# Five-axis gantry laser welding machine

**Who needs it**
- Small shops that make sealed cans for sensors and batteries, and weld some flat assemblies.
- They order from our catalogue, have no laser specialist and own a screened laser room.

**What it must do**
- Weld the lids of two cans in one cycle. The usual can is 60 mm across and 80 mm high with a 2 mm wall; others measure 56 to 70 mm across.
- Follow round seams at up to 60 turns a minute.
- Carry 15 kg at each can's place, fixture included.
- Weld flat work up to 150 mm high.
- Reach 1,100 mm across, 800 mm deep and 200 mm in height.
- Travel at 300 mm/s across and in depth, and at 150 mm/s in height.
- Carry 10 kg of welding head and accessories.
- Return to a seam within 0.1 mm.

**What it must fit**
- 230 V single phase, 32 A, up to 6 kW.
- Our 1.5 kW water-cooled fibre laser. Its fibre has a QBH plug and may not bend below 100 mm radius.
- A separate chiller on 12 mm hoses; argon and 6 bar air on 6 mm tube.
- The laser room's door contact. An open door or a stop button must end the beam and all powered motion, and nothing may restart by itself.

**Limits**
- Floor space 2.0 x 1.6 m, operator's screens apart, with a 900 mm service aisle behind.
- At most 650 kg. The user must be able to roll it into place.
- Indoors, one shift a day, with weld spatter and fume.

**Making it**
- 100 machines a year.
- We are a sheet-metal and machining shop. We can weld a frame of this size, but have no machine large enough to mill it afterwards.

The designer's answer:

## What the cans and the room ask for

The seam lies on top of an upright can, so the head can stay upright. Three axes place it, and two are left for the round seams. The load cases are:

- 10 kg on the head's slide. With the Z module and its carriage, about 20 kg (estimated) hangs on the beam.
- About 60 kg (estimated) moving front to back.
- 15 kg turning at 60 rpm.
- A fibre that follows all of this without a tight bend.

## Choosing what moves

| Choice | Taken | Rejected | Why |
|---|---|---|---|
| Depth | gantry travels over a fixed table | table travels under a fixed bridge | 800 mm of work plus 800 mm of travel sweeps 1.6 m, the whole depth allowed |
| Bridge | beam on two sides | arm from one side | for the same span and section, an arm sags 16 times as much |
| Round seams | each can turns | X and Y trace a circle | tracing reverses each axis twice a turn, and backlash marks the seam |
| Y drive | a screw on each side | one screw | guide blocks stand 70 mm apart and the sides 1,520 mm, so drag on the free side bears on the blocks 22-fold |
| Beam section | closed box | open channel | see below |

## A beam that doesn't twist

The crossbeam is a 120 x 56 mm box with 4 mm walls, 1,500 mm long. Without its bosses, its second moment is (56 x 120³ − 48 x 112³)/12 = 2.44 million mm⁴. With 200 N at mid-span it sags 200 x 1,500³/(48 x 69,000 x 2.44 million) = 0.08 mm, even if its ends were free to tilt.

The head hangs ahead of the beam, so twist matters as much. The closed box has a torsion constant of 4 x 6,032² x 4/336 = 1.7 million mm⁴. The same walls, slit open, have 336 x 4³/3 = 7,200.

Both ends are milled square in one set-up, because the risers seat on them. A ledge on each riser sets the beam's height.

## Screws, belts and motors

Ball screws suit the 0.1 mm target. X and Y have a 20 mm lead, so 300 mm/s needs only 900 rpm; that matters for the long X screw, which must not whip. A 2:1 toothed belt folds the motor back beside the module. In line, the X motor would stick out past the cabinet's side.

Thrust is 1.27 N m x 2 x 2π/0.020 m = 798 N, or about 680 N after losses.

| Axis | Needs | Has |
|---|---|---|
| Y | 60 kg at 2 m/s²: 120 N | 2 x 680 N |
| X | 20 kg at 2 m/s²: 40 N | 680 N |
| Z | lifts about 11 kg: 110 N | 360 N |
| R1, R2 | 15 kg, 140 mm across, to 60 rpm in 0.2 s: 1.2 N m | 10 N m |

The 400 W servos are generous, but one type serves five drives and keeps spares simple. Z has a 100 W servo on a 5 mm lead. Its load turns the screw back with 110 x 0.005/2π = 0.09 N m, so a 0.32 N m brake holds it.

X and Y run on two 15 mm rails with four blocks, and Z on one wide rail. Each screw has an angular contact pair at the driven end and floats at the other, so it can grow with heat.

## Two stations sunk into the table

Bought hollow rotators with a 10:1 gear hang through windows in the table. Their motors reach 164 mm below its top. Stood on the table instead, they would lift the seam out of the focus's reach. As built, the can stands 55 mm above the table and its seam 135 mm.

Two copper jaws locate the can and a screw presses it against them with 800 N. At a friction of 0.2, the three grips pass 3 x 800 x 0.2 x 0.03 m = 14 N m. That covers the rated 10 N m, not the motor's 30 N m peak, so acceleration is limited in the drive.

An air slide brings a vee against the top of the can for clamping and tacking, then backs off. A stop bolt ends its stroke on centre: 9.4 mm for a 60 mm can.

## A frame that can't be milled

The cabinet is welded from 60 x 60 x 3 mm tube. As it can't be machined afterwards, the table lies on 24 small pads and is levelled with foil. A pad stands under each wall of the gantry's posts. The posts are welded to their keels and ground level on top as a pair.

## Leading the fibre

A fibre rising through the table would drop its slack onto the stations. Ours leaves through the rear service plate, is gripped there, and runs 2,250 mm free to an arch over the head. At the worst corner the straight distance is √(671² + 940² + 1,316²) = 1,751 mm. Round the table's edge it is about 1,940 mm (estimated), so some 310 mm remains. Its set bends are 110 mm, the free loop over the head finds its own, and a round-nosed guard covers the edge.

Except for the suction hose still to come, the gantry's other lines run in energy chains of 55 mm radius. No cable there is thicker than 7 mm, which keeps 7.5 diameters.

## Materials and processes at 100 a year

| Pieces | Material | Process |
|---|---|---|
| Frame tubes | S235 | sawn, drilled, welded |
| Posts, keels, pads | S235 | laser-cut, welded |
| Skins, doors, cable trays | DC01 | laser-cut, bent where needed |
| Electrical plate | DX51D | laser-cut, bent |
| Table, carriages, bearing blocks, saddles, risers | 6061-T6 | milled |
| Module bodies and covers, crossbeam | 6063-T6 | extruded, then milled or drilled |
| Pedestals | 6063-T6 | sawn, drilled |
| Spindles, face plates | 6061-T6 | turned, drilled; jaw grooves milled |
| Stem, arch | 304 | sawn, rolled, welded |
| Jaws, nozzle | copper | milled, turned |

X and Y share one body section, carriage, bearing block and end block, which makes the extrusion die and the fixtures worthwhile. Laser, welding head, servos, screws, rails, rotators, air slides and switchgear are bought. The table is 1,660 x 1,255 mm, about as large as the frame, so it may have to be milled by a supplier.

## Stopping everything

A safety relay reads two stop buttons, the key switch, both cabinet doors and a socket for the room's contact. It drops two contactors, the drives' torque, the laser interlock and the 24 V rail for valves and brake. The air is dumped and the Z brake sets. Only the reset button closes it again for welding.

## Building and servicing it

1. Weld and coat the frame; fit feet, castors, laser, computer and the wired electrical plate.
2. Fit doors, side panels and fascia, then level the table.
3. Fit the monitor arm, lower in both stations, then fit posts and bearers.
4. Build each module on the bench, then mount it.
5. Screw saddles and risers to the Y carriages, lower the beam with its X module onto the risers' ledges, and run it end to end before tightening the right Y module.
6. Add Z, head, arch, chains and fibre; close the rear.

The X and Y covers slide off over their end blocks with the carriage's load in place. The Z cover is 410 mm long and has only 185 mm free below it, so the head and its plate come off first.

## Check against the brief

- **Two cans, 56 to 70 mm:** met; the jaws take 54 to 74.
- **60 turns a minute, 15 kg:** met; the motor turns at 600 rpm of 3,000, the start needs 1.2 N m of 10, and the 150 N rest on a crossed roller bearing that takes several kN.
- **Reach:** met; 1,225 x 910 x 250 mm between buffers. Even if the limit switches trip as soon as metal reaches their edge, up to 26 mm before a buffer, 1,183 x 868 x 200 mm remains. The height then has nothing to spare, so the points where the Z switches trip must be measured.
- **Flat work 150 mm high:** met; the Z module's foot clears the table by 185 mm. The threaded field is 1,000 x 400 mm, ahead of the stations.
- **Travel speeds:** met; all three linear axes need 1,800 motor rpm of 3,000. The X screw, about 17 mm thick at its root and 1,480 mm between bearings, would whip at about 1,460 rpm and turns at 900.
- **10 kg head:** met; Z has 360 N to lift 110 N, and its brake 0.32 N m to hold 0.09.
- **0.1 mm return:** to be tested.
- **Supply:** met while welding: laser 4.5 kW, one rotator 0.4 at most, controls 0.6, together 5.5 of 6 kW. Every drive at rated power with the laser on would draw 31.5 A even before the drives' losses, and pass 6 kW, so long travel is made with the beam off.
- **Fibre radius:** 110 mm at the set bends; the free loops are to be tested in motion.
- **Laser, chiller, gas and air connections:** met for the laser, argon and air. The chiller needs more than its 12 mm hoses: two of 6 mm are branched off to cool the head. Two tees for this, 12 mm with a 6 mm branch, aren't in the model yet; they must come in the box with the machine and be fitted outside the service plate, away from the electrics; whether laser and head both get enough water has to be tested.
- **Stops and room contact:** met in the circuit; to be tested on each machine.
- **Starting with nobody in the room:** missed; the start and reset buttons sit on the machine, so whoever presses them stands in the room with the beam. They must move outside the room's door, and the reset may work only after a button inside was pressed on leaving the empty room; seams must be taught at the machine with the laser locked out and the axes creeping only while a hand-held button is pressed. The safety circuit for this, the box at the door with its cable, and the creeping speed have to be worked out.
- **Floor space:** met for the machine, 1,759 x 1,420 mm; the filter unit must stand beyond this and the aisle. The fibre needs about 750 mm of the aisle (estimated). That leaves 150 mm to pass, so a holder that keeps its loop clear during service has to be worked out.
- **Mass:** 550 kg estimated; to be weighed.
- **Rolling into place:** met; on a level floor each castor carries 138 kg. On an uneven floor two diagonal castors can carry everything, 275 kg each, or 325 kg each at the 650 kg allowed. That is too much for 200 kg castors, so ours are low heavy-duty ones for 350 kg. They are 90 mm high and swivel 14 mm clear of the levelling feet. One castor may have to bear a whole side of the machine, or its whole front or rear, so the weighing must find no more than 350 kg on any of these four.
- **Spatter:** covers and seal discs shield the axes; to be tested.
- **One shift a day:** not shown; the life of the screws, chain cables and moving fibre has to be worked out from the buyer's cycles a day.
- **Fume:** missed; the machine has no fume extraction, and the brief promises none in the room. A suction nozzle must follow the head, on a hose to a separately fed filter unit; the energy chains, 18 mm high inside, can't take this hose, so it must hang from above, clear of the fibre. The nozzle's shape and place, the hose's size and hanger, and the filter unit have to be worked out; the airflow that catches the fume but leaves the argon in place has to be tested.

I accept these trade-offs:

- The head can't tilt.
- The program must lift the head over the steadies.
- The machine is open, so nobody may load one station while the other welds.
- A limp fibre can brush the Y motors or the X tray, so the laser is ordered with its fibre in a stiff steel armour; the test in motion must show that it keeps clear.

The model that follows lacks the buttons for the room's door and for teaching, the fume nozzle with its hose, the two water tees and the holder for the fibre's loop. It can't be released without them.

design.py (build123d, millimetres) builds the pieces and their assembly, and ends with product, the parts list, where each made piece names the folder of its shop programs. Its other words: bodies: what moves as one, the first standing still; joins: how the copies of a body hold; joints: a tree, each at 0 in the pose drawn; stops: copies that meet at the end of a range; loops: pins that close a linkage; couples: gears, screws, belts and cables; cables: drawn only; order: each copy with the way it comes from, and how far; show: about six seconds of the product at work; yearly: how many are made in a year; spec: the ratings, loads, sizes and flows of such a product; drives: what moves each axis; tools: tool points with their payload; tolerances: datums, sizes and fits that matter, by piece. Part 1 of 5:

FILE: design.py
"""Five-axis gantry laser welding machine: X, Y and Z carry the head, R1 and R2 turn the work."""

import math
from collections import defaultdict
from types import SimpleNamespace as Sizes

from build123d import *


def pm(half, middle=0):
    """The two values half to either side of middle."""
    return (middle - half, middle + half)


def grid(firsts, seconds):
    return [(a, b) for a in firsts for b in seconds]


def row(first, pitch, count):
    return [first + pitch * k for k in range(count)]


def polar(circle, angles, centre=(0, 0)):
    return [(centre[0] + circle / 2 * math.cos(math.radians(a)), centre[1] + circle / 2 * math.sin(math.radians(a))) for a in angles]


# ---------------------------------------------------------------- standards
PITCH = {3: 0.5, 4: 0.7, 5: 0.8, 6: 1, 8: 1.25, 10: 1.5, 12: 1.75, 16: 2}
CLEAR = {3: 3.4, 4: 4.5, 5: 5.5, 6: 6.6, 8: 9}  # ISO 273 medium
COUNTERBORE = {4: 8, 5: 10, 6: 11, 8: 15}
CAP_HEAD = {3: (5.5, 2.5), 4: (7, 3), 5: (8.5, 4), 6: (10, 5), 8: (13, 6), 10: (16, 8)}  # ISO 4762: head, key
BUTTON_KEY = {3: 2, 4: 2.5, 5: 3, 6: 4, 8: 5}
CENTRE = [(0, 0)]
CORNERS = (45, 135, 225, 315)
LEAD_IN, MILLED_CORNER, TIGHT = 0.5, 6.5, 0.01
DOWEL = Sizes(d=4, tight=3.98, length=16, sunk=8)  # ISO 2338
RIVET_NUT = Sizes(d=7, length=11, grip=4)  # M5 in the frame's 3 mm walls
CLINCH = {3: (4.2, 6.3, 1.5), 4: (5.4, 7.9, 2)}  # self-clinching nuts: hole, body, height
SHIM = 0.5  # chosen at assembly, so that the outer rings of a thrust bearing are nipped
TOOTHED = 0.6  # DIN 6798 washer

# ---------------------------------------------------------------- cabinet
HALF_W, HALF_D, CORNER_R = 830, 700, 40
SKIRT_Z, TABLE_Z, TABLE_T, TABLE_FRONT = 80, 900, 12, -555
UNDER_TABLE = TABLE_Z - TABLE_T
SKIN_TOP = UNDER_TABLE - 1
SKIN, BEND_R = 1.5, 1.5
SLOPE_Z = 743  # where the fascia's 45 degree slope leaves the front
OPENING_X = 644
SIDE_Y, SIDE_HALF = 35, 520  # middle and half length of the side openings
APRON_TOP, HEADER_Z, DOOR_GAP = 235, 622, 3
DOOR = Sizes(x=(1.5, 640), z=(APRON_TOP + HEADER_Z) / 2, half=(HEADER_Z - APRON_TOP) / 2 - DOOR_GAP, depth=17, pivot=(630, -690), pin=6, hole=6.2, swing=110)
STAY = Sizes(on_door=(510, DOOR.pivot[1]), on_header=(450, -677), width=13, slot=6.4, bush=(4.3, 6, 6.5), washer=(4.3, 12, 1))
LATCH = Sizes(x=61, bezel=(40, 115, 6), cutout=(30, 86), screws=51, depth=40, pivot=26, square=8, reach=53)
MULLION = Sizes(w=40, d=20, wall=3, r=4, y=-670, vent=4.5, spacer=7, switches=grid(pm(11), [530]))
VENT = Sizes(x=673, width=54, z=(95, 741), hole=6, pitch=12, rows=59, rise=10.4, screws=(103, 733), windows=row(212, 206, 3))
SHIELD = Sizes(top=465, bottom=385, z=120, r=50, posts=grid(pm(340), (220, 760)), hole=7.1, standoff=14)
LIGHT_BAR = Sizes(length=620, z=(100, 116), depth=10, lead=185, hole=16)
BUTTONS = Sizes(xs=row(-126, 63, 5), up_slope=104, hole=22.3, plate=(305, 90, 3))  # IEC 60947-5-1 holes of 22
PANEL = ("Front stop button", "Key switch", "Push button", "Push button", "Push button")  # stop, key, reset, start 1, start 2
STOP_AT = (-570, 780)  # second stop, by the monitors and above the swing of their tray

# Welded frame
TUBE, TUBE_WALL, TUBE_R = 60, 3, 4
FRAME_X, FRAME_Y = 815, 670
RAIL_X, RAIL_Y = FRAME_X - TUBE / 2, FRAME_Y - TUBE / 2
PAD = (40, 60, 10)
BASE_Z, TOP_Z = 130, UNDER_TABLE - PAD[2] - TUBE / 2
FLOOR_Z = BASE_Z + TUBE / 2
LEG_L, DOOR_POST_L, DOOR_POST_X = TOP_Z - BASE_Z - TUBE, 560, 645
FRONT_RAIL_Y = TABLE_FRONT + 2 + TUBE / 2
BASE_RAILS, TOP_RAILS = (-RAIL_Y, -150, 390, RAIL_Y), (FRONT_RAIL_Y, -150, 330, RAIL_Y)
BAY_X, BAY_HALF = 322, 175  # each cross rail has a pair of threads in either bay
RAIL_TAPS = [*pm(BAY_HALF, -BAY_X), *pm(BAY_HALF, BAY_X)]
SIDE_TAPS = pm(490, SIDE_Y)  # beside the shields
LEGS = [*grid(pm(RAIL_X), pm(SIDE_HALF, SIDE_Y)), (0, RAIL_Y)]
POST_YS, POST_WALLS = (-242, 442), pm(122.5)
WALL_YS = [y + wall for y in POST_YS for wall in POST_WALLS]
PADS = [*grid(pm(RAIL_X), (-515, 100, *WALL_YS)), *grid(row(-400, 400, 3), TOP_RAILS)]  # one under each wall of the posts, three on each cross rail
FEET = [*grid(pm(RAIL_X), (-RAIL_Y, 0, RAIL_Y)), *grid([0], pm(RAIL_Y))]
BOSS = (32, 40)
CASTORS, CASTOR_HOLES, CASTOR_AXLE, CASTOR_PLATE = pm(530), grid(pm(19), pm(42)), (22, -58), (52, 110, 6)
REAR = Sizes(split=102, fan=(BAY_X, 600), fan_holes=grid(pm(52.5), pm(52.5)), water=grid([66], (205, 250)), head_water=(66, 295), ports=grid([66], (340, 380)),
             gland=(-66, 240), switch=(-66, 640), guard=(66, 640), earth=(66, 520), screws=pm(290, (BASE_Z + TOP_Z) / 2))
TWIN_HOSES = pm(4)  # the two bores of the gland for the head's water
ISOLATOR = Sizes(flange=64, body=44, depth=50, screws=grid(pm(26), pm(26)))

# Electrical plate and what stands on the floor
PLATE = Sizes(y=360, t=2, half=590, top=TOP_Z + 15, foot=48, windows=[(pm(500), (240, 310)), ((260, 540), (620, 780))], window_r=20)
DRIVE = Sizes(xs=row(-510, 75, 6), z=680, size=(50, 150, 170), screws=pm(79))
DIN = Sizes(x=(-575, 135), z=400, screws=(-563, -220, 123))  # EN 60715 rail 35 x 7.5
OUTPUTS = ("gas", "knife", "R1 air", "R2 air", "brake")
INPUTS = ("Y1 rear", "Y1 front", "Y1 home", "R1 work", "R1 back", "start 1", "start 2", "chiller", "R2 work", "R2 back", "Y2 rear", "Y2 front", "Y2 home")
BOARD = Sizes(x=125, z=680, size=(240, 100, 1.6), holes=[*grid((-114, 0, 114), pm(44)), *grid(pm(52), [-2])], standoff=10,
              plugs={"supply": (-92, 38), "safe": (-44, 38), "card": (0, 2), **dict(zip(OUTPUTS, grid(row(26, 17, len(OUTPUTS)), [38]))),
                     **dict(zip((*INPUTS, "X", "Z"), grid((*row(-98, 12, 8), *row(12, 12, 5), 77, 97), [-38])))})
EARTH_AT, FRAME_EARTH, TABLE_EARTH, STUD_L = (20, 340), (-20, 507), (60, 507), 12
FILTER = Sizes(x=-500, z=520, screws=pm(68))
VALVES = Sizes(x=450, z=500, half=70, screws=pm(78), coils=row(-60, 19, 5))  # gas, air knife, two slides, dump
LASER, COMPUTER, LASER_PORT_Z = (440, 450, 135), (330, 430, 176), 110
LASER_PORTS = dict(zip(("water in", "water out", "interlock", "mains", "fibre", "control"), row(-120, 60, 6)))
COMPUTER_PORTS = dict(zip(("laser", "mains", "drives", "card", "12 V", "24 V", "camera", "wobble", "video 1", "video 2"), row(-117, 26, 10)))
SHELF_Y, SHELF_HALF = (BASE_RAILS[0] + BASE_RAILS[1]) / 2, (BASE_RAILS[1] - BASE_RAILS[0]) / 2
TABLE_GRID, GRID_DEPTH = [p for p in grid(row(-500, 50, 21), row(-450, 50, 9)) if p not in PADS], 9.5  # M6, blind to keep spatter out
GROMMETS, GROMMET_HOLE = [(-625, 565), (625, 565), (700, 40)], 64
FIBRE = Sizes(d=8, r=110, outlet=(-66, 460), hole=50, rise_y=555, loop_ys=(800, 1050), loop_z=165)  # steel-armoured, least bend radius 100
EDGE_GUARD = Sizes(half=640, depth=15, wall=2)  # the fibre slides over it at the table's rear edge

# ---------------------------------------------------------------- gantry
MODULE_X = 760
POST = Sizes(ys=POST_YS, foot=(120, 300), t=15, wall=116, walls=POST_WALLS, rib=34, screws=grid(pm(40), pm(62)), hole=9.5, taps=pm(40), keel=30)
BEARER = Sizes(y=(-490, HALF_D), z=1034, t=20)
POST_H = BEARER.z - TABLE_Z - POST.t
BEARER_SCREWS = grid(POST.taps, WALL_YS)

# A module lies along its own x from the driven end
WIDE = Sizes(width=120, floor=10, wall=5, side=50, axis=43, top=78, cover=102, skirt=61, skin=3, round=12, groove=20,
             seat=34, deck=(51, 59), wing=(53, 65), wing_top=81, carriage=140, hump=(30, 67), wing_holes=grid(pm(48), pm(59)), wing_thread=6,
             dowels=grid([0], pm(59)), flag=30,  # the flag leads the carriage, so the home switch trips before the front limit
             screw=20, lead=20, nut=(36, 45), flange=(58, 44, 10), circle=47, thread=6,  # DIN 69051 nut
             bearing=(15, 32, 18), tail=(15, 32, 9), head=25, foot=20, cap=10, crown=41, cover_screws=pm(22), buffer=(38, 40), hold=pm(47.5), hold_seat=46,
             rails=pm(35), rail=(15, 12.5), rail_start=35, rail_pitch=60, rail_rows=[0], rail_seat=7.2, rail_bore=7.5, rail_screw=16,
             block=(57, 34), blocks=pm(35), block_holes=grid(pm(13), pm(13)), block_screw=25, block_grip=20, block_tap=6)
SLIM = Sizes(width=72, floor=8, wall=4, side=41, axis=42, top=67, cover=54, skirt=55, skin=2, round=8, groove=20,
             seat=24, deck=(42, 50), wing=(29, 39), wing_top=70, carriage=80, hump=(18, 61), wing_holes=grid(pm(28), pm(34)), wing_thread=5, flag=0,
             screw=16, lead=5, nut=(28, 32), flange=(48, 40, 10), circle=38, thread=5,
             bearing=(12, 28, 16), tail=(10, 26, 8), head=18, foot=14, cap=8, crown=24, cover_screws=pm(12), buffer=(26, 28), hold=pm(18),
             rails=[0], rail=(42, 9.5), rail_start=24, rail_pitch=40, rail_rows=pm(11.5), rail_seat=5, rail_bore=8, rail_screw=12,
             block=(74, 60), blocks=[0], block_holes=grid(pm(17.5), pm(22.5)), block_screw=30, block_grip=26, block_tap=4.5)
X_AXIS = Sizes(section=WIDE, start=-758, length=1505, rail_holes=24, at=753, range=(-588, 637), fixings=grid(row(100, 260, 6), pm(19)), homes=(1075, 1150))
Y_AXIS = Sizes(section=WIDE, start=650, length=1130, rail_holes=18, at=115, range=(-10, 900), fixings=grid(row(35, 255, 5), pm(19)), homes=(1040,))
Z_AXIS = Sizes(section=SLIM, start=1495, length=402, rail_holes=9, at=298, range=(-30, 220), fixings=grid(row(50, 115, 3), pm(26)), homes=(69, 130, 339))
NUT_ANGLES = (0, 45, 135, 180)
RAIL_END, SCREW_SHOULDER = 20, 18
RAIL_SEAT = Sizes(depth=2, play=0.5, past_block=10, land=0.2, corner=7.5, spot=(15, 4))  # milled into the floor; spot: for the fixing screws
BUFFER = Sizes(long=(15, 25), short=(15, 10), slim=(10, 20), stud=7, spacer=45)  # the spacer keeps the Z plate 23 off the X motor's plugs
COVER_HOLE = 4.8
SENSOR = Sizes(size=(40, 12, 9), seat=7, below=8, inner=9, gap=2, exit=(30, 14.5), exit_hole=7)
FLAG = Sizes(half=15, t=2, z=(-6, 25), screws=grid(pm(8), [20]))  # from the middle of the outer switches
SOCKET = Sizes(x=1042, z=15, size=(120, 24, 9), screws=pm(45))  # of a Y module's home switch
BELT = Sizes(pitch=5, teeth=(18, 36), centres=126.7, width=15, back=1.2, x=-24)  # HTD 390-5M-15
MOTOR_PLATE = Sizes(t=10, y=(-60, 180), z=(2, 77), slot=2, nut=5, cover_screws=(56, 68), cover_depth=50, cover_play=0.25)
SERVO_60 = Sizes(flange=60, plate=8, length=88, pilot=50, circle=70, thread=5, shaft=(14, 30), rotor=(32, 46))
SERVO_40 = Sizes(flange=40, plate=5, length=132, pilot=30, circle=46, thread=4, shaft=(8, 25), rotor=(20, 44))
SERVO_PLUGS, ENCODER_CAP = (46, 12), 28  # power plug, encoder plug and seam, from the motor's far end
SADDLE = Sizes(t=20, slot=3, screws=(-10, 20, 50), bracket=(38, pm(16)))
RISER = Sizes(t=20, foot=30, lead_in=1.5, toe=(-65, 4), knee=40)
BEAM = Sizes(y=548, z=1260, depth=56, wall=4, port=10, half=MODULE_X - RISER.t / 2)  # box behind the X module
BEAM_PORTS = grid((BEAM.port, BEAM.depth - BEAM.port), pm(WIDE.width / 2 - BEAM.port))
SADDLE_Y, SADDLE_Z = Y_AXIS.start - Y_AXIS.at, BEARER.z + BEARER.t + WIDE.wing_top
Z_PLATE = Sizes(t=15, x=(25, 305), half=58, holder=grid([50], pm(17, -27)), bracket=grid([143], pm(15)), box=(75, 32))
Z_X, Z_Y = X_AXIS.start + X_AXIS.at, BEAM.y - WIDE.wing_top - Z_PLATE.t
Z_HOUSING = Sizes(length=62, half=28, shoulder=2, ports=(-45, -25), port=7, clamp_z=8, retainer=pm(19), coupling=(25, 30))
HEAD_PLATE = Sizes(t=10, x=(-63, 47), screws=grid((-50, 20), pm(20)), earth=(-52, 34))
HEAD = Sizes(z=1160, half=(27, 25), height=116, collimator=160, socket=190, plug=258, camera_x=56, camera_z=158, window=-34, knife=-70, mouth=-92,
             ports=(-12, -26, -79, -104), nose=-206, focal=250)  # ports: water in, water out, air, argon
NOZZLE = Sizes(thread=22, relief=20.4, d=26, collar=4, tip=20, length=16, bore=17)
HEAD_Y = Z_Y - SLIM.wing_top - HEAD_PLATE.t - HEAD.half[1]
STEM = Sizes(d=16, bore=16.25, y=-27, off=15, foot=1425, top=1824)
ARCH = Sizes(r=220, half_angle=47, width=70, t=3, ties=grid((38, 44), pm(8)), tie=5)
CHAIN = Sizes(height=23, r=55, cheek=7, base=2.5, end=40)  # energy chains
CHAIN_LOOP = 2 * CHAIN.r + CHAIN.height
X_CHAIN = Sizes(width=63, middle=47.5, fixed=50, moving=30, bend=-295, top=BEAM.z + WIDE.width / 2 + SENSOR.size[2] + SENSOR.gap)
Y_CHAIN = Sizes(width=80, middle=53, fixed=110, bend=55, top=SADDLE_Z + SADDLE.t)
X_TRAY = Sizes(half=640, width=94, z=X_CHAIN.top - CHAIN_LOOP - SKIN - BEAM.z, back=-5, lip=25, screws=row(-600, 400, 4), screw_z=-15)
Y_TRAY = Sizes(y=(-440, 590), width=108, z=Y_CHAIN.top - CHAIN_LOOP - SKIN - BEARER.z, lip=16, screws=row(-375, 300, 4))
BOX = Sizes(size=(90, 50, 36), screws=pm(36), sockets=grid(pm(19), pm(15)), socket=8, on_beam=(-700, 0))  # plug boxes of the X and Z switches

# ---------------------------------------------------------------- stations: x runs outward from the rotator's axis, z from the table top
STATION = Sizes(x=345, y=115, plate=((-250, 105), pm(90)), t=10, window=((-108, 70), pm(70)), screws=grid((-225, 88), pm(72)),
                dowels=grid([-150], pm(80)), leads=[(-188, 72), (88, 30)], lead_hole=13)
ROTATOR = Sizes(half=65, height=45, motor_x=-66, motor_z=76, ratio=10, screws=grid(pm(52), pm(52)), bore=40, circle=55, seal=(70, 90, 8))
TURNTABLE = Sizes(d=140, hub=70, disc=(18, 28), plate=(45, 55), spigot=4, bore=24, jaw_circle=100)
WORK = Sizes(d=60, wall=2, height=80)  # the can whose lid is welded in
JAW = Sizes(size=(36, 20, 8), nose=(7.5, 22), lead_in=3, slot=10, groove=2, angles=(0, 120))
SCREW_BLOCK = Sizes(size=(12, 36, 16), screws=grid([0], pm(11)))
THRUST = Sizes(angle=240, block=51, pad=(12, 7), length=32)  # the chuck's clamp screw
PEDESTAL = Sizes(x=(-238, -75), width=100, height=90, wall=8, r=4, screws=grid((-215, -100), pm(28)))
SLIDE = Sizes(x=(-238, -138), half=45, z=STATION.t + PEDESTAL.height, body=20, table=22, end=10, stroke=20, ports=(-205, -171), switch=-225, screws=grid((-226, -150), pm(36)),
              arm=grid((-175, -150), pm(14)))
STEADY = Sizes(x=(-185, -45), half=25, t=26, drop=20, jaw=(-69, -32), jaw_t=24, notch=12, screws=grid([-57], pm(14)), stop=-98)
CENTRING = round(STEADY.notch - STEADY.jaw[1] - WORK.d / 2 / math.sin(math.radians(60)), 1)  # the stop bolt ends the stroke here
SENSOR_POST = Sizes(x=88, d=14, height=140, hole=9.5, foot=14)
SENSOR_AIM = Sizes(tilt=35, down_slope=3)  # the post's sloped top aims its sensor down at the wall of the work

# ---------------------------------------------------------------- monitor arm
PILLAR = Sizes(at=(790, -25), flange=(70, 8), d=40, height=52, journal=20, circle=56)  # behind the front right post
LINK = Sizes(lengths=(400, 272), angle=-50, width=40, t=30, split=14.7, lap=34, swing=(0, 90), elbow=(-50, 20), pin=20, stop=30)
ELBOW = Sizes(bush=(10.5, LINK.pin - 0.06, 16), washer=(10.5, 28, 4))  # the outer link turns on a bush that is clamped to the inner one
STOP_PIN = Sizes(d=6, tight=5.97, length=16, sunk=8, groove=(6.4, 8.5))
WAVE_GAP = 0.7  # a wave washer gives each pivot its friction
HANGER = Sizes(d=25, bore=25.4, wall=2, top=1290, z=728, r=60, reach=130)
CLAMP = Sizes(vesa=pm(50), half=58, t=16, depth=44, off=24)  # VESA 100
MONITOR, SCREEN = Sizes(size=(412, 34, 288), z=987), Sizes(size=(214, 34, 143), z=1224)
TRAY = Sizes(x=(-175, 250), y=(-295, -70), t=4, keyboard=(-20, -200), mouse=(180, -220))


# ================================================================ features
# A feature runs along "X", "Y" or "Z" over a span; its sketch has the other two coordinates, in that order.
ADD, CUT = Mode.ADD, Mode.SUBTRACT
RIGHT, LEFT, BACK, FRONT, UP, DOWN = (1, 0, 0), (-1, 0, 0), (0, 1, 0), (0, -1, 0), (0, 0, 1), (0, 0, -1)
ALONG = {"X": RIGHT, "Y": BACK, "Z": UP}


def plane(axis, at):
    return {"X": Plane.YZ.offset(at), "Y": Plane.XZ.offset(-at), "Z": Plane.XY.offset(at)}[axis]


def outline(points):
    """A face through corners (a, b), or (a, b, radius) where the corner is round."""
    corners, ends, edges = [Vector(p[0], p[1]) for p in points], [], []
    for k, (point, here) in enumerate(zip(points, corners)):
        if len(point) == 2:
            ends.append((here, here))
            continue
        back, on = (corners[k - 1] - here).normalized(), (corners[(k + 1) % len(corners)] - here).normalized()
        half, radius = math.radians(back.get_angle(on)) / 2, point[2]
        ends.append((here + back * (radius / math.tan(half)), here + on * (radius / math.tan(half))))
        edges.append(Edge.make_three_point_arc(ends[-1][0], here + (back + on).normalized() * (radius / math.sin(half) - radius), ends[-1][1]))
    edges += [Edge.make_line(a[1], b[0]) for a, b in zip(ends, ends[1:] + ends[:1]) if (a[1] - b[0]).length > 1e-6]
    return Face(Wire.combine(edges)[0])


def mirrored(half):
    """The corners of a symmetric outline, from those of its right half."""
    return [*half, *((-p[0], *p[1:]) for p in reversed(half))]


def oblong(firsts, seconds, radius=0):
    points = [(firsts[0], seconds[0]), (firsts[1], seconds[0]), (firsts[1], seconds[1]), (firsts[0], seconds[1])]
    return [(*p, radius) for p in points] if radius else points


def folded(path, t=SKIN, radius=BEND_R):
    """The section of a sheet that lies left of a path; a corner may name its own inside radius."""
    corners, near, far = [Vector(p[0], p[1]) for p in path], [], []
    ways = [(b - a).normalized() for a, b in zip(corners, corners[1:])]
    for point, here, a, b in zip(path, corners, ways[:1] + ways, ways + ways[-1:]):
        other = here + Vector(-a.Y - b.Y, a.X + b.X) * (t / (1 + a.dot(b)))
        inside, turn = point[2] if len(point) > 2 else radius, a.cross(b).Z
        radii = [(), ()] if abs(turn) < 1e-9 else [(inside + t,), (inside,)] if turn > 0 else [(inside,), (inside + t,)]
        near.append((here.X, here.Y, *radii[0]))
        far.append((other.X, other.Y, *radii[1]))
    return near + far[::-1]


def prism(axis, span, points, mode=ADD):
    with BuildSketch(plane(axis, span[0])) as sketch:
        add(outline(points))
    extrude(sketch.sketch, amount=span[1] - span[0], dir=ALONG[axis], mode=mode)


def block(xs, ys, zs, mode=ADD, radius=0):
    prism("Z", zs, oblong(xs, ys, radius), mode)


def rounds(axis, span, points, d, mode=ADD):
    with Locations(plane(axis, sum(span) / 2)), Locations(*points):
        Cylinder(d / 2, span[1] - span[0], mode=mode)


def holes(axis, span, points, d):
    rounds(axis, span, points, d, CUT)


def slots(axis, span, points, d, travel):
    with BuildSketch(plane(axis, span[0])) as sketch:
        with Locations(*points):
            SlotCenterToCenter(travel, d)
    extrude(sketch.sketch, amount=span[1] - span[0], dir=ALONG[axis], mode=CUT)


def hexagon(span, across, mode=ADD):
    prism("Z", span, polar(across / math.cos(math.pi / 6), range(0, 360, 60)), mode)


def turned(profile, axis="Z", centre=(0, 0), mode=ADD):
    """Revolves corners (diameter, place along the axis)."""
    base = plane(axis, 0)
    origin = base.from_local_coords(centre)
    with BuildSketch(Plane(origin, x_dir=base.x_dir, z_dir=base.x_dir.cross(Vector(ALONG[axis])))) as sketch:
        add(outline([(p[0] / 2, *p[1:]) for p in profile]))
    revolve(sketch.sketch, Axis(origin, ALONG[axis]), mode=mode)


def seat(axis, mouth, floor, centre, d):
    """A bore with a lead-in at its mouth."""
    lead = math.copysign(LEAD_IN, floor - mouth)
    turned([(0, mouth), (d + 2 * LEAD_IN, mouth), (d, mouth + lead), (d, floor), (0, floor)], axis, centre, CUT)


def countersunk(span, points, thread):
    """Holes along z for ISO 10642 screws."""
    with Locations(*[(*p, span[1]) for p in points]):
        CounterSinkHole(CLEAR[thread] / 2, 1.12 * thread, span[1] - span[0], 90)


def box_tube(axis, span, w, h, wall, radius, middle=0):
    prism(axis, span, oblong(pm(w / 2), pm(h / 2, middle), radius))
    prism(axis, span, oblong(pm(w / 2 - wall), pm(h / 2 - wall, middle), max(radius - wall, 0)), CUT)


# ================================================================ frame
TUBE_FACE = (TUBE / 2 - TUBE_WALL, TUBE / 2)


def make_base_side_rail():
    with BuildPart() as rail:
        box_tube("Y", pm(FRAME_Y), TUBE, TUBE, TUBE_WALL, TUBE_R)
        holes("X", pm(TUBE / 2), grid(SIDE_TAPS, [0]), RIVET_NUT.d)
        holes("Z", (-TUBE / 2, 0), [(x, y + at) for at in CASTORS for x, y in CASTOR_HOLES], CLEAR[8])
    return rail.part


def make_top_side_rail():
    with BuildPart() as rail:
        box_tube("Y", (FRONT_RAIL_Y - TUBE / 2, FRAME_Y), TUBE, TUBE, TUBE_WALL, TUBE_R)
        holes("X", pm(TUBE / 2), grid(SIDE_TAPS, [0]), RIVET_NUT.d)
    return rail.part


def make_cross_rail():
    with BuildPart() as rail:
        box_tube("X", pm(FRAME_X - TUBE), TUBE, TUBE, TUBE_WALL, TUBE_R)
        holes("Z", TUBE_FACE, grid(RAIL_TAPS, [0]), RIVET_NUT.d)
    return rail.part


def make_leg():
    with BuildPart() as leg:
        box_tube("Z", (0, LEG_L), TUBE, TUBE, TUBE_WALL, TUBE_R)
        holes("Y", TUBE_FACE, [(0, z - FLOOR_Z) for z in REAR.screws], RIVET_NUT.d)
    return leg.part


def make_door_post():
    with BuildPart() as post:
        box_tube("Z", (0, DOOR_POST_L), TUBE, TUBE, TUBE_WALL, TUBE_R)
    return post.part


def make_mullion():
    with BuildPart() as mullion:
        box_tube("Z", (0, HEADER_Z - APRON_TOP), MULLION.w, MULLION.d, MULLION.wall, MULLION.r)
        holes("Y", (0, MULLION.d), [(0, TUBE)], MULLION.vent)
        holes("Y", (-MULLION.d, 0), [(x, z - APRON_TOP) for x, z in MULLION.switches], 3)
    return mullion.part


def make_table_pad():
    # The frame is too large to mill after welding, so the table is levelled on its pads with foil
    with BuildPart() as pad:
        block(pm(PAD[0] / 2), pm(PAD[1] / 2), (0, PAD[2]), radius=5)
        holes("Z", (0, PAD[2]), CENTRE, 8)
    return pad.part


def make_castor_plate():
    width, length, t = CASTOR_PLATE
    with BuildPart() as plate:
        block(pm(width / 2), pm(length / 2), (-t, 0), radius=3)
        holes("Z", (-t, 0), CASTOR_HOLES, 6)
    return plate.part


def make_foot_boss():
    d, length = BOSS
    with BuildPart() as boss:
        turned([(16, 0), (d, 0), (d, length - 1), (d - 2, length), (16, length)])
    return boss.part


def make_floor():
    with BuildPart() as floor:
        block(pm(RAIL_X - 15), (-RAIL_Y - 18, RAIL_Y - 15), (0, SKIN), radius=5)
        for x, y in LEGS + grid(pm(DOOR_POST_X), [-RAIL_Y]):
            block(pm(TUBE / 2 + 8, x), pm(TUBE / 2 + 8, y), (0, SKIN), CUT, 5)
        holes("Z", (0, SKIN), grid(RAIL_TAPS, BASE_RAILS[:3]), RIVET_NUT.d + 3)
        holes("Z", (0, SKIN), [FRAME_EARTH], 5)
    return floor.part


# ================================================================ cabinet skin
def corner_section(side_end):
    """A right front corner cover from above; both returns butt on the frame."""
    return folded([(OPENING_X, -FRAME_Y), (OPENING_X, -HALF_D), (HALF_W, -HALF_D, CORNER_R - SKIN), (HALF_W, side_end), (FRAME_X, side_end)])


def front_corner():
    """Its top edge follows the fascia's slope round the corner."""
    x, y, above = HALF_W - CORNER_R, CORNER_R - HALF_D, SKIN_TOP + 10
    prism("Z", (SKIRT_Z, SKIN_TOP), corner_section(SIDE_Y - SIDE_HALF))
    block((0, x), (-HALF_D - 1, y), (SLOPE_Z, above), CUT)
    prism("X", (x, HALF_W + 1), [(y, SLOPE_Z + CORNER_R), (above - SLOPE_Z - HALF_D, above), (y, above)], CUT)
    turns = [math.radians(a) for a in range(0, 91, 10)]
    loft([Plane((x, y, 0), x_dir=(math.sin(a), -math.cos(a), 0), z_dir=(-math.cos(a), -math.sin(a), 0))
          * outline(oblong(pm(5, CORNER_R), (SLOPE_Z + CORNER_R * (1 - math.cos(a)), above))) for a in turns], mode=CUT)
    for z in VENT.windows:
        prism("Y", pm(5, -HALF_D), oblong(pm(19, VENT.x), pm(96, z), 5), CUT)
    holes("Y", pm(5, -HALF_D), grid([VENT.x], VENT.screws), CLINCH[3][0])


def make_right_corner_cover():
    with BuildPart() as cover:
        front_corner()
        holes("X", pm(5, HALF_W), [STOP_AT], BUTTONS.hole)
    return cover.part


def make_left_corner_cover():
    with BuildPart() as cover:
        front_corner()
        mirror(about=Plane.YZ, mode=Mode.REPLACE)
    return cover.part


def make_rear_corner_cover():
    with BuildPart() as cover:
        prism("Z", pm((SKIN_TOP - SKIRT_Z) / 2), corner_section(-SIDE_Y - SIDE_HALF))
    return cover.part


STAY_SCREWS = grid(pm(STAY.on_header[0]), STAY.on_header[1:])


def make_header():
    with BuildPart() as header:
        prism("X", pm(OPENING_X), folded([(20 - HALF_D, SLOPE_Z + 20), (-HALF_D, SLOPE_Z), (-HALF_D, HEADER_Z), (-FRAME_Y, HEADER_Z)]))
        holes("Z", pm(5, HEADER_Z), grid(pm(DOOR.pivot[0]), DOOR.pivot[1:]), DOOR.hole)
        holes("Z", pm(5, HEADER_Z), STAY_SCREWS, CLINCH[4][0])
    return header.part


def make_apron():
    with BuildPart() as apron:
        prism("X", pm(OPENING_X), folded([(-FRAME_Y, APRON_TOP), (-HALF_D, APRON_TOP), (-HALF_D, SKIRT_Z), (15 - HALF_D, SKIRT_Z)]))
        holes("Z", pm(5, APRON_TOP), grid(pm(DOOR.pivot[0]), DOOR.pivot[1:]), DOOR.hole)
    return apron.part


def make_door():
    """A pan; turned over, it is the left door."""
    (x0, x1), face, rim, relief = DOOR.x, -HALF_D, DOOR.depth - HALF_D, SKIN + BEND_R + 0.5
    with BuildPart() as door:
        prism("Z", pm(DOOR.half - relief), folded([(x0, rim), (x0, face), (x1, face), (x1, rim)]))
        prism("X", (x0 + relief, x1 - relief), folded([(rim, DOOR.half), (face, DOOR.half), (face, -DOOR.half), (rim, -DOOR.half)]))
        prism("Y", pm(5, face), oblong(pm(LATCH.cutout[0] / 2, LATCH.x), pm(LATCH.cutout[1] / 2), 2), CUT)
        holes("Y", pm(5, face), grid([LATCH.x], pm(LATCH.screws)), CLEAR[4])
        holes("Z", pm(DOOR.half), [DOOR.pivot, STAY.on_door], DOOR.hole)
    return door.part


def make_door_stay():
    """It turns on the door, and the end of its slot meets the header's bush when the door is wide open."""
    opened, = polar(2 * math.dist(DOOR.pivot, STAY.on_door), [180 + DOOR.swing], DOOR.pivot)
    near, far = math.dist(STAY.on_door, STAY.on_header) - 3, math.dist(opened, STAY.on_header) - (STAY.slot - STAY.bush[1]) / 2
    with BuildPart() as stay:
        block((-STAY.width / 2, far + 10), pm(STAY.width / 2), (-SKIN, 0), radius=STAY.width / 2)
        holes("Z", (-SKIN, 0), CENTRE, DOOR.hole)
        slots("Z", (-SKIN, 0), [((near + far) / 2, 0)], STAY.slot, far - near)
    return stay.part


PIN_GRIP, CLIP_GROOVE = 2 * SKIN + DOOR_GAP + 0.3, (5, 0.9)  # DIN 6799 5


def make_door_pin():
    d, core, top, bottom = DOOR.pin - 0.05, CLIP_GROOVE[0], -PIN_GRIP, -PIN_GRIP - CLIP_GROOVE[1]
    with BuildPart() as pin:
        turned([(0, 2), (10, 2), (10, 0), (d, 0), (d, top), (core, top), (core, bottom), (d, bottom), (d, -9.5), (d - 1, -10), (0, -10)])
    return pin.part


SLOPE = Plane((0, -HALF_D, SLOPE_Z), x_dir=RIGHT, z_dir=(0, -1, 1))  # the fascia's underside


def make_fascia():
    """The sloped panel; its back folds down and under the top front rail."""
    back, under = FRONT_RAIL_Y - TUBE / 2, TOP_Z - TUBE / 2
    ridge = SLOPE_Z + HALF_D + back - SKIN
    length = (SKIN_TOP - 0.5 - SLOPE_Z) * math.sqrt(2)
    flange, nose = FRAME_X - TUBE - 10, CORNER_R * math.sqrt(2)
    with BuildPart() as fascia:
        with BuildSketch(SLOPE):
            add(outline(mirrored([(HALF_W - CORNER_R, 0), (HALF_W, nose), (HALF_W, length), (flange + 3, length), (flange + 3, length - 6),
                                  (flange - 10, length - 6)])))
            with Locations(*grid(pm(HALF_W - CORNER_R), [nose])):
                Ellipse(CORNER_R, nose)
        extrude(amount=SKIN)
        prism("X", pm(flange), folded([(-HALF_D, SLOPE_Z), (back - SKIN, ridge), (back - SKIN, under - SKIN), (back + 45, under - SKIN)]))
        holes("Z", pm(5, under), grid(RAIL_TAPS, [FRONT_RAIL_Y]), CLEAR[6])
        with BuildSketch(SLOPE):
            with Locations(*grid(BUTTONS.xs, [BUTTONS.up_slope])):
                Circle(BUTTONS.hole / 2)
        extrude(amount=SKIN, mode=CUT)
    return fascia.part


def make_button_plate():
    length, width, t = BUTTONS.plate
    with BuildPart() as plate:
        block(pm(length / 2), pm(width / 2), (0, t), radius=10)
        holes("Z", (0, t), grid(BUTTONS.xs, [0]), BUTTONS.hole)
    return plate.part


VENT_HOLES = [(x, VENT.z[0] + 21 + k * VENT.rise) for k in range(VENT.rows) for x in row(VENT.pitch * (k % 2 / 2 - 1.5), VENT.pitch, 4 - k % 2)]


def make_vent_strip():
    with BuildPart() as strip:
        prism("Y", (-1, 0), oblong(pm(VENT.width / 2), VENT.z, 1))
        holes("Y", (-1, 0), VENT_HOLES, VENT.hole)
        holes("Y", (-1, 0), grid([0], VENT.screws), CLEAR[3])
    return strip.part


def make_side_panel():
    """Its forks stand on the two lower screws while the upper ones go in or come out."""
    with BuildPart() as panel:
        prism("X", (0, SKIN), oblong(pm(SIDE_HALF - 3), (SKIRT_Z, SKIN_TOP), 2))
        holes("X", (0, SKIN), grid([y - SIDE_Y for y in SIDE_TAPS], (BASE_Z, TOP_Z)), CLEAR[6])
        for y in SIDE_TAPS:
            block((0, SKIN), pm(CLEAR[6] / 2, y - SIDE_Y), (SKIRT_Z, BASE_Z), CUT)
        holes("X", (0, SKIN), SHIELD.posts, CLEAR[6])
        holes("X", (0, SKIN), [(0, LIGHT_BAR.lead)], LIGHT_BAR.hole)  # the light bar's lead
    return panel.part


def make_side_shield():
    with BuildPart() as shield:
        prism("X", (-SKIN, 0), mirrored([(SHIELD.bottom, SHIELD.z, SHIELD.r), (SHIELD.top, SKIN_TOP, 2)]))
        holes("X", (-SKIN, 0), SHIELD.posts, SHIELD.hole)
    return shield.part


def make_rear_panel():
    x, z = REAR.fan
    with BuildPart() as panel:
        prism("Y", pm(SKIN / 2), oblong((REAR.split + 1, OPENING_X - 3), (SKIRT_Z, SKIN_TOP), 2))
        holes("Y", pm(SKIN), grid(pm(BAY_HALF, BAY_X), (BASE_Z, TOP_Z)), CLEAR[6])
        holes("Y", pm(SKIN), [(x + a, z + b) for a, b in REAR.fan_holes], CLEAR[4])
        slots("Y", pm(SKIN), grid([x], row(z - 50, 10, 11)), 5.5, 80)
    return panel.part


ISOLATOR_SCREWS = [(REAR.switch[0] + x, REAR.switch[1] + z) for x, z in ISOLATOR.screws]


def make_service_plate():
    with BuildPart() as plate:
        prism("Y", (0, SKIN), oblong(pm(REAR.split - 1), (SKIRT_Z, SKIN_TOP), 2))
        holes("Y", (0, SKIN), grid([0], REAR.screws), CLEAR[6])
        holes("Y", (0, SKIN), REAR.ports, 14.5)
        holes("Y", (0, SKIN), [REAR.guard], BUTTONS.hole)
        holes("Y", (0, SKIN), [REAR.gland, *REAR.water, REAR.head_water], 25.5)
        holes("Y", (0, SKIN), [REAR.earth], 5)
        holes("Y", (0, SKIN), [FIBRE.outlet], FIBRE.hole)  # passes the QBH plug
        prism("Y", (0, SKIN), oblong(*(pm(ISOLATOR.body / 2 + 0.5, at) for at in REAR.switch), 6), CUT)
        holes("Y", (0, SKIN), ISOLATOR_SCREWS, CLEAR[4])
    return plate.part


DRIVE_SCREWS = grid(DRIVE.xs, [DRIVE.z + z for z in DRIVE.screws])
DIN_SCREWS = grid(DIN.screws, [DIN.z])
UNIT_SCREWS = [(unit.x + x, unit.z) for unit in (FILTER, VALVES) for x in unit.screws]
BOARD_SCREWS = [(BOARD.x + x, BOARD.z - y) for x, y in BOARD.holes]


def make_electrical_plate():
    foot, sheet = FLOOR_Z + SKIN, (PLATE.y, PLATE.y + PLATE.t)
    with BuildPart() as plate:
        prism("X", pm(PLATE.half), folded([(PLATE.y, PLATE.top), (PLATE.y, foot), (PLATE.y + PLATE.foot, foot)], PLATE.t, PLATE.t))
        holes("Z", pm(5, foot), grid(RAIL_TAPS, [BASE_RAILS[2]]), CLEAR[6])
        holes("Y", sheet, grid(RAIL_TAPS, [TOP_Z]), CLEAR[6])
        holes("Y", sheet, DRIVE_SCREWS + DIN_SCREWS + UNIT_SCREWS, CLINCH[4][0])
        holes("Y", sheet, BOARD_SCREWS, 4.2)
        holes("Y", sheet, [EARTH_AT], 5)
        for window in PLATE.windows:
            prism("Y", sheet, oblong(*window, PLATE.window_r), CUT)
    return plate.part


def at_stations(points):
    return [(side * (STATION.x + x), STATION.y + y) for side in (-1, 1) for x, y in points]


POST_SCREWS = [(at + x, post + y) for at in pm(MODULE_X) for post in POST.ys for x, y in POST.screws]


def make_table():
    through = (-TABLE_T, 0)
    with BuildPart() as table:
        prism("Z", through, mirrored([(HALF_W, TABLE_FRONT, 2), (HALF_W, HALF_D, CORNER_R)]))
        for side in (-1, 1):
            block(sorted(side * (STATION.x + x) for x in STATION.window[0]), [STATION.y + y for y in STATION.window[1]], through, CUT, 8)
        holes("Z", through, GROMMETS, GROMMET_HOLE)
        holes("Z", through, at_stations(STATION.leads), 16)
        holes("Z", (-DOWEL.sunk - 1, 0), at_stations(STATION.dowels), DOWEL.tight)
        holes("Z", through, [TABLE_EARTH], 5)
        countersunk(through, PADS, 8)
        holes("Z", through, POST_SCREWS, 8)
        holes("Z", through, at_stations(STATION.screws), 6)
        holes("Z", (-GRID_DEPTH, 0), TABLE_GRID, 6)
        holes("Z", through, polar(PILLAR.circle, CORNERS, PILLAR.at), 6)
    return table.part


# ================================================================ posts and bearers
def make_post_foot():
    with BuildPart() as foot:
        block(pm(POST.foot[0] / 2), pm(POST.foot[1] / 2), (0, POST.t), radius=3)
        holes("Z", (0, POST.t), POST.screws, POST.hole)
    return foot.part


def make_post_wall():
    with BuildPart() as wall:
        block(pm(POST.wall / 2), pm(POST.t / 2), (0, POST_H))
        block(pm(POST.t / 2 + 0.15), pm(POST.t), (POST_H - POST.keel, POST_H), CUT)
        holes("Z", (POST_H - 20, POST_H), grid(POST.taps, [0]), 8)
    return wall.part


def make_post_rib():
    with BuildPart() as rib:
        block((POST.t / 2, POST.t / 2 + POST.rib), pm(POST.t / 2), (0, POST_H))
    return rib.part


def make_keel():
    """One plate is the web of both posts and the keel under the bearer."""
    low, (front, rear), web = POST_H - POST.keel, (BEARER.y[0] + 8, BEARER.y[1] - 80), POST.walls[1] - POST.t / 2
    webs = [corner for y in POST.ys for corner in ((y - web, low), (y - web, 0), (y + web, 0), (y + web, low))]
    with BuildPart() as keel:
        prism("X", pm(POST.t / 2), [(front, POST_H), (front, POST_H - 8), (front + 22, low), *webs, (rear - 22, low), (rear, POST_H - 8), (rear, POST_H)])
    return keel.part


def make_bearer():
    through = (0, BEARER.t)
    with BuildPart() as bearer:
        block(pm(WIDE.width / 2), BEARER.y, through)
        countersunk(through, BEARER_SCREWS, 8)
        holes("Z", through, [(y, Y_AXIS.start - x) for x, y in Y_AXIS.fixings], 6)
        holes("X", (WIDE.width / 2 - 13, WIDE.width / 2), grid(Y_TRAY.screws, [BEARER.t / 2]), 5)
    return bearer.part


# ================================================================ linear modules
def rail_holes(axis):
    s = axis.section
    return grid(row(s.rail_start + RAIL_END, s.rail_pitch, axis.rail_holes), s.rail_rows)


def rail_screws(axis):
    return [(x, y + rail) for rail in axis.section.rails for x, y in rail_holes(axis)]


def limit_places(axis):
    """The ball nut's flange passes 2 over the inner sensors, and trips them 6 or more before a buffer."""
    flange = axis.at + (axis.section.carriage + axis.section.flange[2]) / 2
    return grid((flange + axis.range[0] - 9, min(flange + axis.range[1] + 9, axis.length - axis.section.foot - 21)), [SENSOR.inner])


def block_screws(axis):
    s = axis.section
    return grid([s.head / 2], s.hold), grid([axis.length - s.foot / 2], s.hold)


def body_section(s):
    half = s.width / 2
    return mirrored([(half, 0), (half, s.groove - 2), (half - 1.2, s.groove - 1), (half - 1.2, s.groove + 1), (half, s.groove + 2),
                     (half, s.side), (half - s.wall, s.side), (half - s.wall, s.floor + RAIL_SEAT.depth)])


def milled_seats(axis):
    """Spans along and across: the channel whose shoulders set the rails, and the seats of the two bearing blocks."""
    s, m = axis.section, RAIL_SEAT
    shoulder, across = s.rails[-1] + s.rail[0] / 2, pm(s.width / 2 - s.wall - m.land)
    start, end = -m.corner, axis.length + m.corner
    return [((start, end), (-shoulder - m.play * (len(s.rails) == 1), shoulder)),
            ((start, s.head + m.past_block), across), ((axis.length - s.foot - m.past_block, end), across)]


SOCKET_SCREWS = [(SOCKET.x + x, SOCKET.z) for x in SOCKET.screws]


def module_body(axis):
    s = axis.section
    half, floor = s.width / 2, (0, s.floor + RAIL_SEAT.depth)
    with BuildPart() as body:
        prism("X", (0, axis.length), body_section(s))
        for along, across in milled_seats(axis):
            block(along, across, (s.floor, s.side), CUT, RAIL_SEAT.corner)
        holes("Z", floor, rail_screws(axis), 4)
        homes = grid(axis.homes, [s.deck[0] - SENSOR.below])
        if axis is Y_AXIS:
            holes("Y", pm(half), homes + SOCKET_SCREWS, 3)
        else:
            holes("Y", (half - s.wall, half), homes, 3)
        holes("Z", floor, axis.fixings, CLEAR[6] if s is WIDE else 5)
        holes("Z", floor, sum(block_screws(axis), []), 6 if s is WIDE else CLEAR[6])
        if s is WIDE:
            holes("Z", (s.floor - RAIL_SEAT.spot[1], s.floor), axis.fixings, RAIL_SEAT.spot[0])
            holes("Z", floor, limit_places(axis), 3)
            holes("Y", pm(half), [SENSOR.exit], SENSOR.exit_hole)
    return body.part


def module_cover(axis):
    s = axis.section
    half, r = s.cover / 2, s.round - s.skin
    with BuildPart() as cover:
        prism("X", (0.5, axis.length + s.cap), folded([(half, s.skirt), (half, s.top), (-half, s.top), (-half, s.skirt)], s.skin, r))
        holes("Z", pm(s.skin, s.top), grid((s.head / 2, axis.length - s.foot / 2), s.cover_screws), COVER_HOLE)
    return cover.part


def make_x_body():
    return module_body(X_AXIS)


def make_y_body():
    return module_body(Y_AXIS)


def make_z_body():
    return module_body(Z_AXIS)


def make_x_cover():
    return module_cover(X_AXIS)


def make_y_cover():
    return module_cover(Y_AXIS)


def make_z_cover():
    return module_cover(Z_AXIS)


def nut_holes(s):
    return polar(s.circle, NUT_ANGLES, (0, s.axis))


def carriage_holes(s):
    return [(at + x, rail + y) for at, rail in grid(s.blocks, s.rails) for x, y in s.block_holes]


def flag_screws(s):
    return [(s.flag + x, s.deck[0] - SENSOR.below + z) for x, z in FLAG.screws]


def flag_standoff(s):
    """From the carriage's wing to the flag, which passes over the face of the outer switches."""
    return s.width / 2 + SENSOR.size[2] + SENSOR.gap - s.wing[1]


def make_switch_flag():
    with BuildPart() as flag:
        prism("Y", pm(FLAG.t / 2), oblong(pm(FLAG.half), FLAG.z, 2))
        holes("Y", pm(FLAG.t), FLAG.screws, CLEAR[3])
    return flag.part


def carriage(s):
    """Its deck leaves through the slots under the cover, and its wings rise beside it."""
    end, inner, (low, high) = s.carriage / 2, s.width / 2 - s.wall - 1, s.deck
    with BuildPart() as piece:
        prism("X", pm(end), mirrored([(inner, s.seat), (inner, low), (s.wing[1], low), (s.wing[1], s.wing_top), (s.wing[0], s.wing_top), (s.wing[0], high),
                                      (s.hump[0], high), s.hump]))
        block(pm(end), pm(s.screw / 2 + 2), (s.seat, s.axis + s.screw / 2 + 1.5), CUT)
        seat("X", end, end - s.nut[1] - 1, (0, s.axis), s.nut[0])
        holes("X", (end - 14, end), nut_holes(s), s.thread)
        holes("Z", (s.seat, s.wing_top), carriage_holes(s), CLEAR[4])
        if s.seat + s.block_grip < high:
            holes("Z", (s.seat + s.block_grip, s.wing_top), carriage_holes(s), COUNTERBORE[4])
        holes("Z", (s.wing_top - 15, s.wing_top), s.wing_holes, s.wing_thread)
        holes("Y", (s.wing[0], s.wing[1]), flag_screws(s), 3)
        if s is WIDE:
            holes("Z", (s.wing_top - DOWEL.sunk - 2, s.wing_top), s.dowels, DOWEL.tight)
            holes("Y", (-s.wing[1], -s.wing[0]), flag_screws(s), 3)
    return piece.part


def make_carriage():
    return carriage(WIDE)


def make_z_carriage():
    return carriage(SLIM)


def bulkhead(s):
    """The outline of a bearing block: it fits the channel, and the cover lies on its crown."""
    half, top = s.width / 2 - s.wall - 0.6, s.top - s.skin
    return mirrored([(half, s.floor, 1), (half, s.deck[0]), (s.crown, s.deck[0], MILLED_CORNER), (s.crown, top, 6)])


PLATE_SCREWS = grid(pm(35), pm(22, WIDE.axis))
MOTOR_AT = (BELT.centres, WIDE.axis)
MOTOR_SCREWS = polar(SERVO_60.circle, CORNERS, MOTOR_AT)


def make_bearing_block():
    s = WIDE
    with BuildPart() as piece:
        prism("X", (0, s.head), bulkhead(s))
        seat("X", 0, s.bearing[2] + SHIM, (0, s.axis), s.bearing[1])
        holes("X", (0, s.head), [(0, s.axis)], s.bearing[1] - 6)
        holes("X", (0, 14), PLATE_SCREWS, 5)
        holes("X", (s.head - 10, s.head), [s.buffer], 4)
        holes("Z", (0, s.top), grid([s.head / 2], s.hold), CLEAR[6])
        holes("Z", (s.hold_seat, s.top), grid([s.head / 2], s.hold), COUNTERBORE[6])
        holes("Z", (s.top - s.skin - 10, s.top), grid([s.head / 2], s.cover_screws), 4)
    return piece.part


def end_block(s):
    """End cap and tail bearing in one; the cover slides off over it, with the carriage's load in place."""
    half = s.cover / 2 - s.skin - 0.3
    with BuildPart() as piece:
        prism("X", (0, s.cap), mirrored([(s.width / 2, 0), (s.width / 2, s.deck[0]), (half, s.deck[0], MILLED_CORNER),
                                         (half, s.top - s.skin, s.round - s.skin)]))
        prism("X", (-s.foot, 0), bulkhead(s))
        seat("X", -s.foot, s.tail[2] + 1 - s.foot, (0, s.axis), s.tail[1] - TIGHT)
        holes("X", (-s.foot, s.tail[2] + 4 - s.foot), [(0, s.axis)], s.tail[1] - 6)
        holes("X", (-s.foot, 10 - s.foot), [s.buffer], 4)
        if s is WIDE:
            holes("Z", (0, s.top), grid([-s.foot / 2], s.hold), CLEAR[6])
            holes("Z", (s.hold_seat, s.top), grid([-s.foot / 2], s.hold), COUNTERBORE[6])
        else:
            holes("Z", (0, s.floor + 12), grid([-s.foot / 2], s.hold), 6)
        holes("Z", (s.top - s.skin - 11, s.top), grid([-s.foot / 2], s.cover_screws), 4)
    return piece.part


def make_end_block():
    return end_block(WIDE)


def make_z_end_block():
    return end_block(SLIM)


Z_MOTOR_SCREWS = polar(SERVO_40.circle, CORNERS, (0, SLIM.axis))


def make_z_housing():
    """Motor seat, coupling room and fixed bearing of Z."""
    s, h, axis = SLIM, Z_HOUSING, (0, SLIM.axis)
    with BuildPart() as piece:
        block((-h.length, 0), pm(h.half), (0, s.top))
        prism("X", (0, s.head), bulkhead(s))
        seat("X", -h.length, 0, axis, SERVO_40.pilot)
        seat("X", s.head, h.shoulder - SHIM, axis, s.bearing[1])
        holes("X", (0, h.shoulder), [axis], s.bearing[1] - 4)
        holes("X", (-h.length, 11 - h.length), Z_MOTOR_SCREWS, 4)
        holes("X", (s.head - 10, s.head), [s.buffer, *grid(h.retainer, [s.axis])], 4)
        holes("Y", (-h.half, 0), grid(h.ports, [s.axis + h.clamp_z]), h.port)
        holes("Z", (0, s.floor + 12), grid([s.head / 2], s.hold), 6)
        holes("Z", (s.top - s.skin - 11, s.top), grid([s.head / 2], s.cover_screws), 4)
    return piece.part

def make_bearing_retainer():
    with BuildPart() as piece:
        prism("X", (0, 3), oblong(pm(25), pm(15), 12))
        holes("X", (0, 3), CENTRE, SLIM.bearing[1] - 5)
        holes("X", (0, 3), grid(Z_HOUSING.retainer, [0]), CLEAR[4])
    return piece.part


def make_motor_plate():
    """Holds the fixed bearing in; the motor slides in its slots to tension the belt. Turned over, it serves the right Y module."""
    p, through = MOTOR_PLATE, pm(MOTOR_PLATE.t / 2)
    with BuildPart() as plate:
        prism("X", through, oblong(p.y, p.z, 3))
        holes("X", through, [(0, WIDE.axis)], WIDE.bearing[1] - 5)
        holes("X", through, PLATE_SCREWS, CLEAR[5])
        slots("X", through, [MOTOR_AT], SERVO_60.pilot + 0.4, 2 * p.slot)
        slots("X", through, MOTOR_SCREWS, CLEAR[5], 2 * p.slot)
        for span in ((p.y[0], p.y[0] + 12), (p.y[1] - 12, p.y[1])):
            holes("Y", span, grid([0], p.cover_screws), 4)
    return plate.part


def make_nut_plate():
    through = pm(MOTOR_PLATE.nut / 2)
    with BuildPart() as plate:
        prism("X", through, oblong(pm(32), pm(32), 4))
        holes("X", through, CENTRE, 40)
        holes("X", through, polar(SERVO_60.circle, CORNERS), 5)
    return plate.part


def make_belt_cover():
    p, relief, back = MOTOR_PLATE, SKIN + BEND_R + 0.5, -MOTOR_PLATE.cover_depth
    y, z = ((span[1] - span[0]) / 2 + SKIN + p.cover_play for span in (p.y, p.z))
    with BuildPart() as cover:
        prism("Z", pm(z - relief), folded([(0, y), (back, y), (back, -y), (0, -y)]))
        prism("Y", pm(y - relief), folded([(0, z), (back, z), (back, -z), (0, -z)]))
        holes("Y", pm(y), [(-p.t / 2, at - sum(p.z) / 2) for at in p.cover_screws], COVER_HOLE)
    return cover.part


# ================================================================ gantry
BEAM_PLACE = (BEAM.y - SADDLE_Y, BEAM.z - SADDLE_Z - SADDLE.t)  # from the middle of a saddle's top
RISER_HOLES = [(BEAM_PLACE[0] + y, BEAM_PLACE[1] + z) for y, z in BEAM_PORTS]
SADDLE_HOLES, SADDLE_DOWELS = ([(y, x) for x, y in points] for points in (WIDE.wing_holes, WIDE.dowels))


def make_saddle():
    with BuildPart() as saddle:
        block(pm(WIDE.wing[1]), pm(WIDE.carriage / 2), (-SADDLE.t, 0), radius=3)
        block(pm(RISER.foot / 2 + 0.1), pm(WIDE.carriage), (-SADDLE.slot, 0), CUT)
        holes("Z", (-SADDLE.t, 0), SADDLE_HOLES, CLEAR[6])
        holes("Z", (-SADDLE.t, 0), SADDLE_DOWELS, DOWEL.d)
        holes("Z", (-SADDLE.t, 0), grid([0], SADDLE.screws), CLEAR[8])
        holes("Z", (-SADDLE.t, 8.5 - SADDLE.t), grid([0], SADDLE.screws), COUNTERBORE[8])
        holes("Z", (-13, 0), grid(pm(SADDLE.bracket[0]), SADDLE.bracket[1]), 5)
    return saddle.part


def make_riser():
    """The crossbeam stands on the ledge of its foot, which sets the beam's height and tilt."""
    front, rear, (ledge, top) = BEAM_PLACE[0] + 1, WIDE.carriage / 2, pm(WIDE.width / 2, BEAM_PLACE[1])
    half, foot, lead = RISER.t / 2, RISER.foot / 2, RISER.lead_in
    with BuildPart() as riser:
        prism("X", pm(foot), [(RISER.toe[0], -SADDLE.slot), (rear, -SADDLE.slot), (rear, top), (front, top), (front, RISER.knee, 7), RISER.toe])
        prism("Y", pm(rear), mirrored([(foot, -SADDLE.slot), (foot, ledge), (half, ledge), (half, top - lead), (half - lead, top)]), Mode.INTERSECT)
        holes("X", pm(RISER.t), RISER_HOLES, CLEAR[8])
        holes("Z", (-SADDLE.slot, 19), grid([0], SADDLE.screws), 8)
    return riser.part


BEAM_SCREWS = [(X_AXIS.start + x, z) for x, z in X_AXIS.fixings]
X_TRAY_SCREWS = grid(X_TRAY.screws, [X_TRAY.screw_z])
BOX_SCREWS = [(BOX.on_beam[0] + x, BOX.on_beam[1]) for x in BOX.screws]
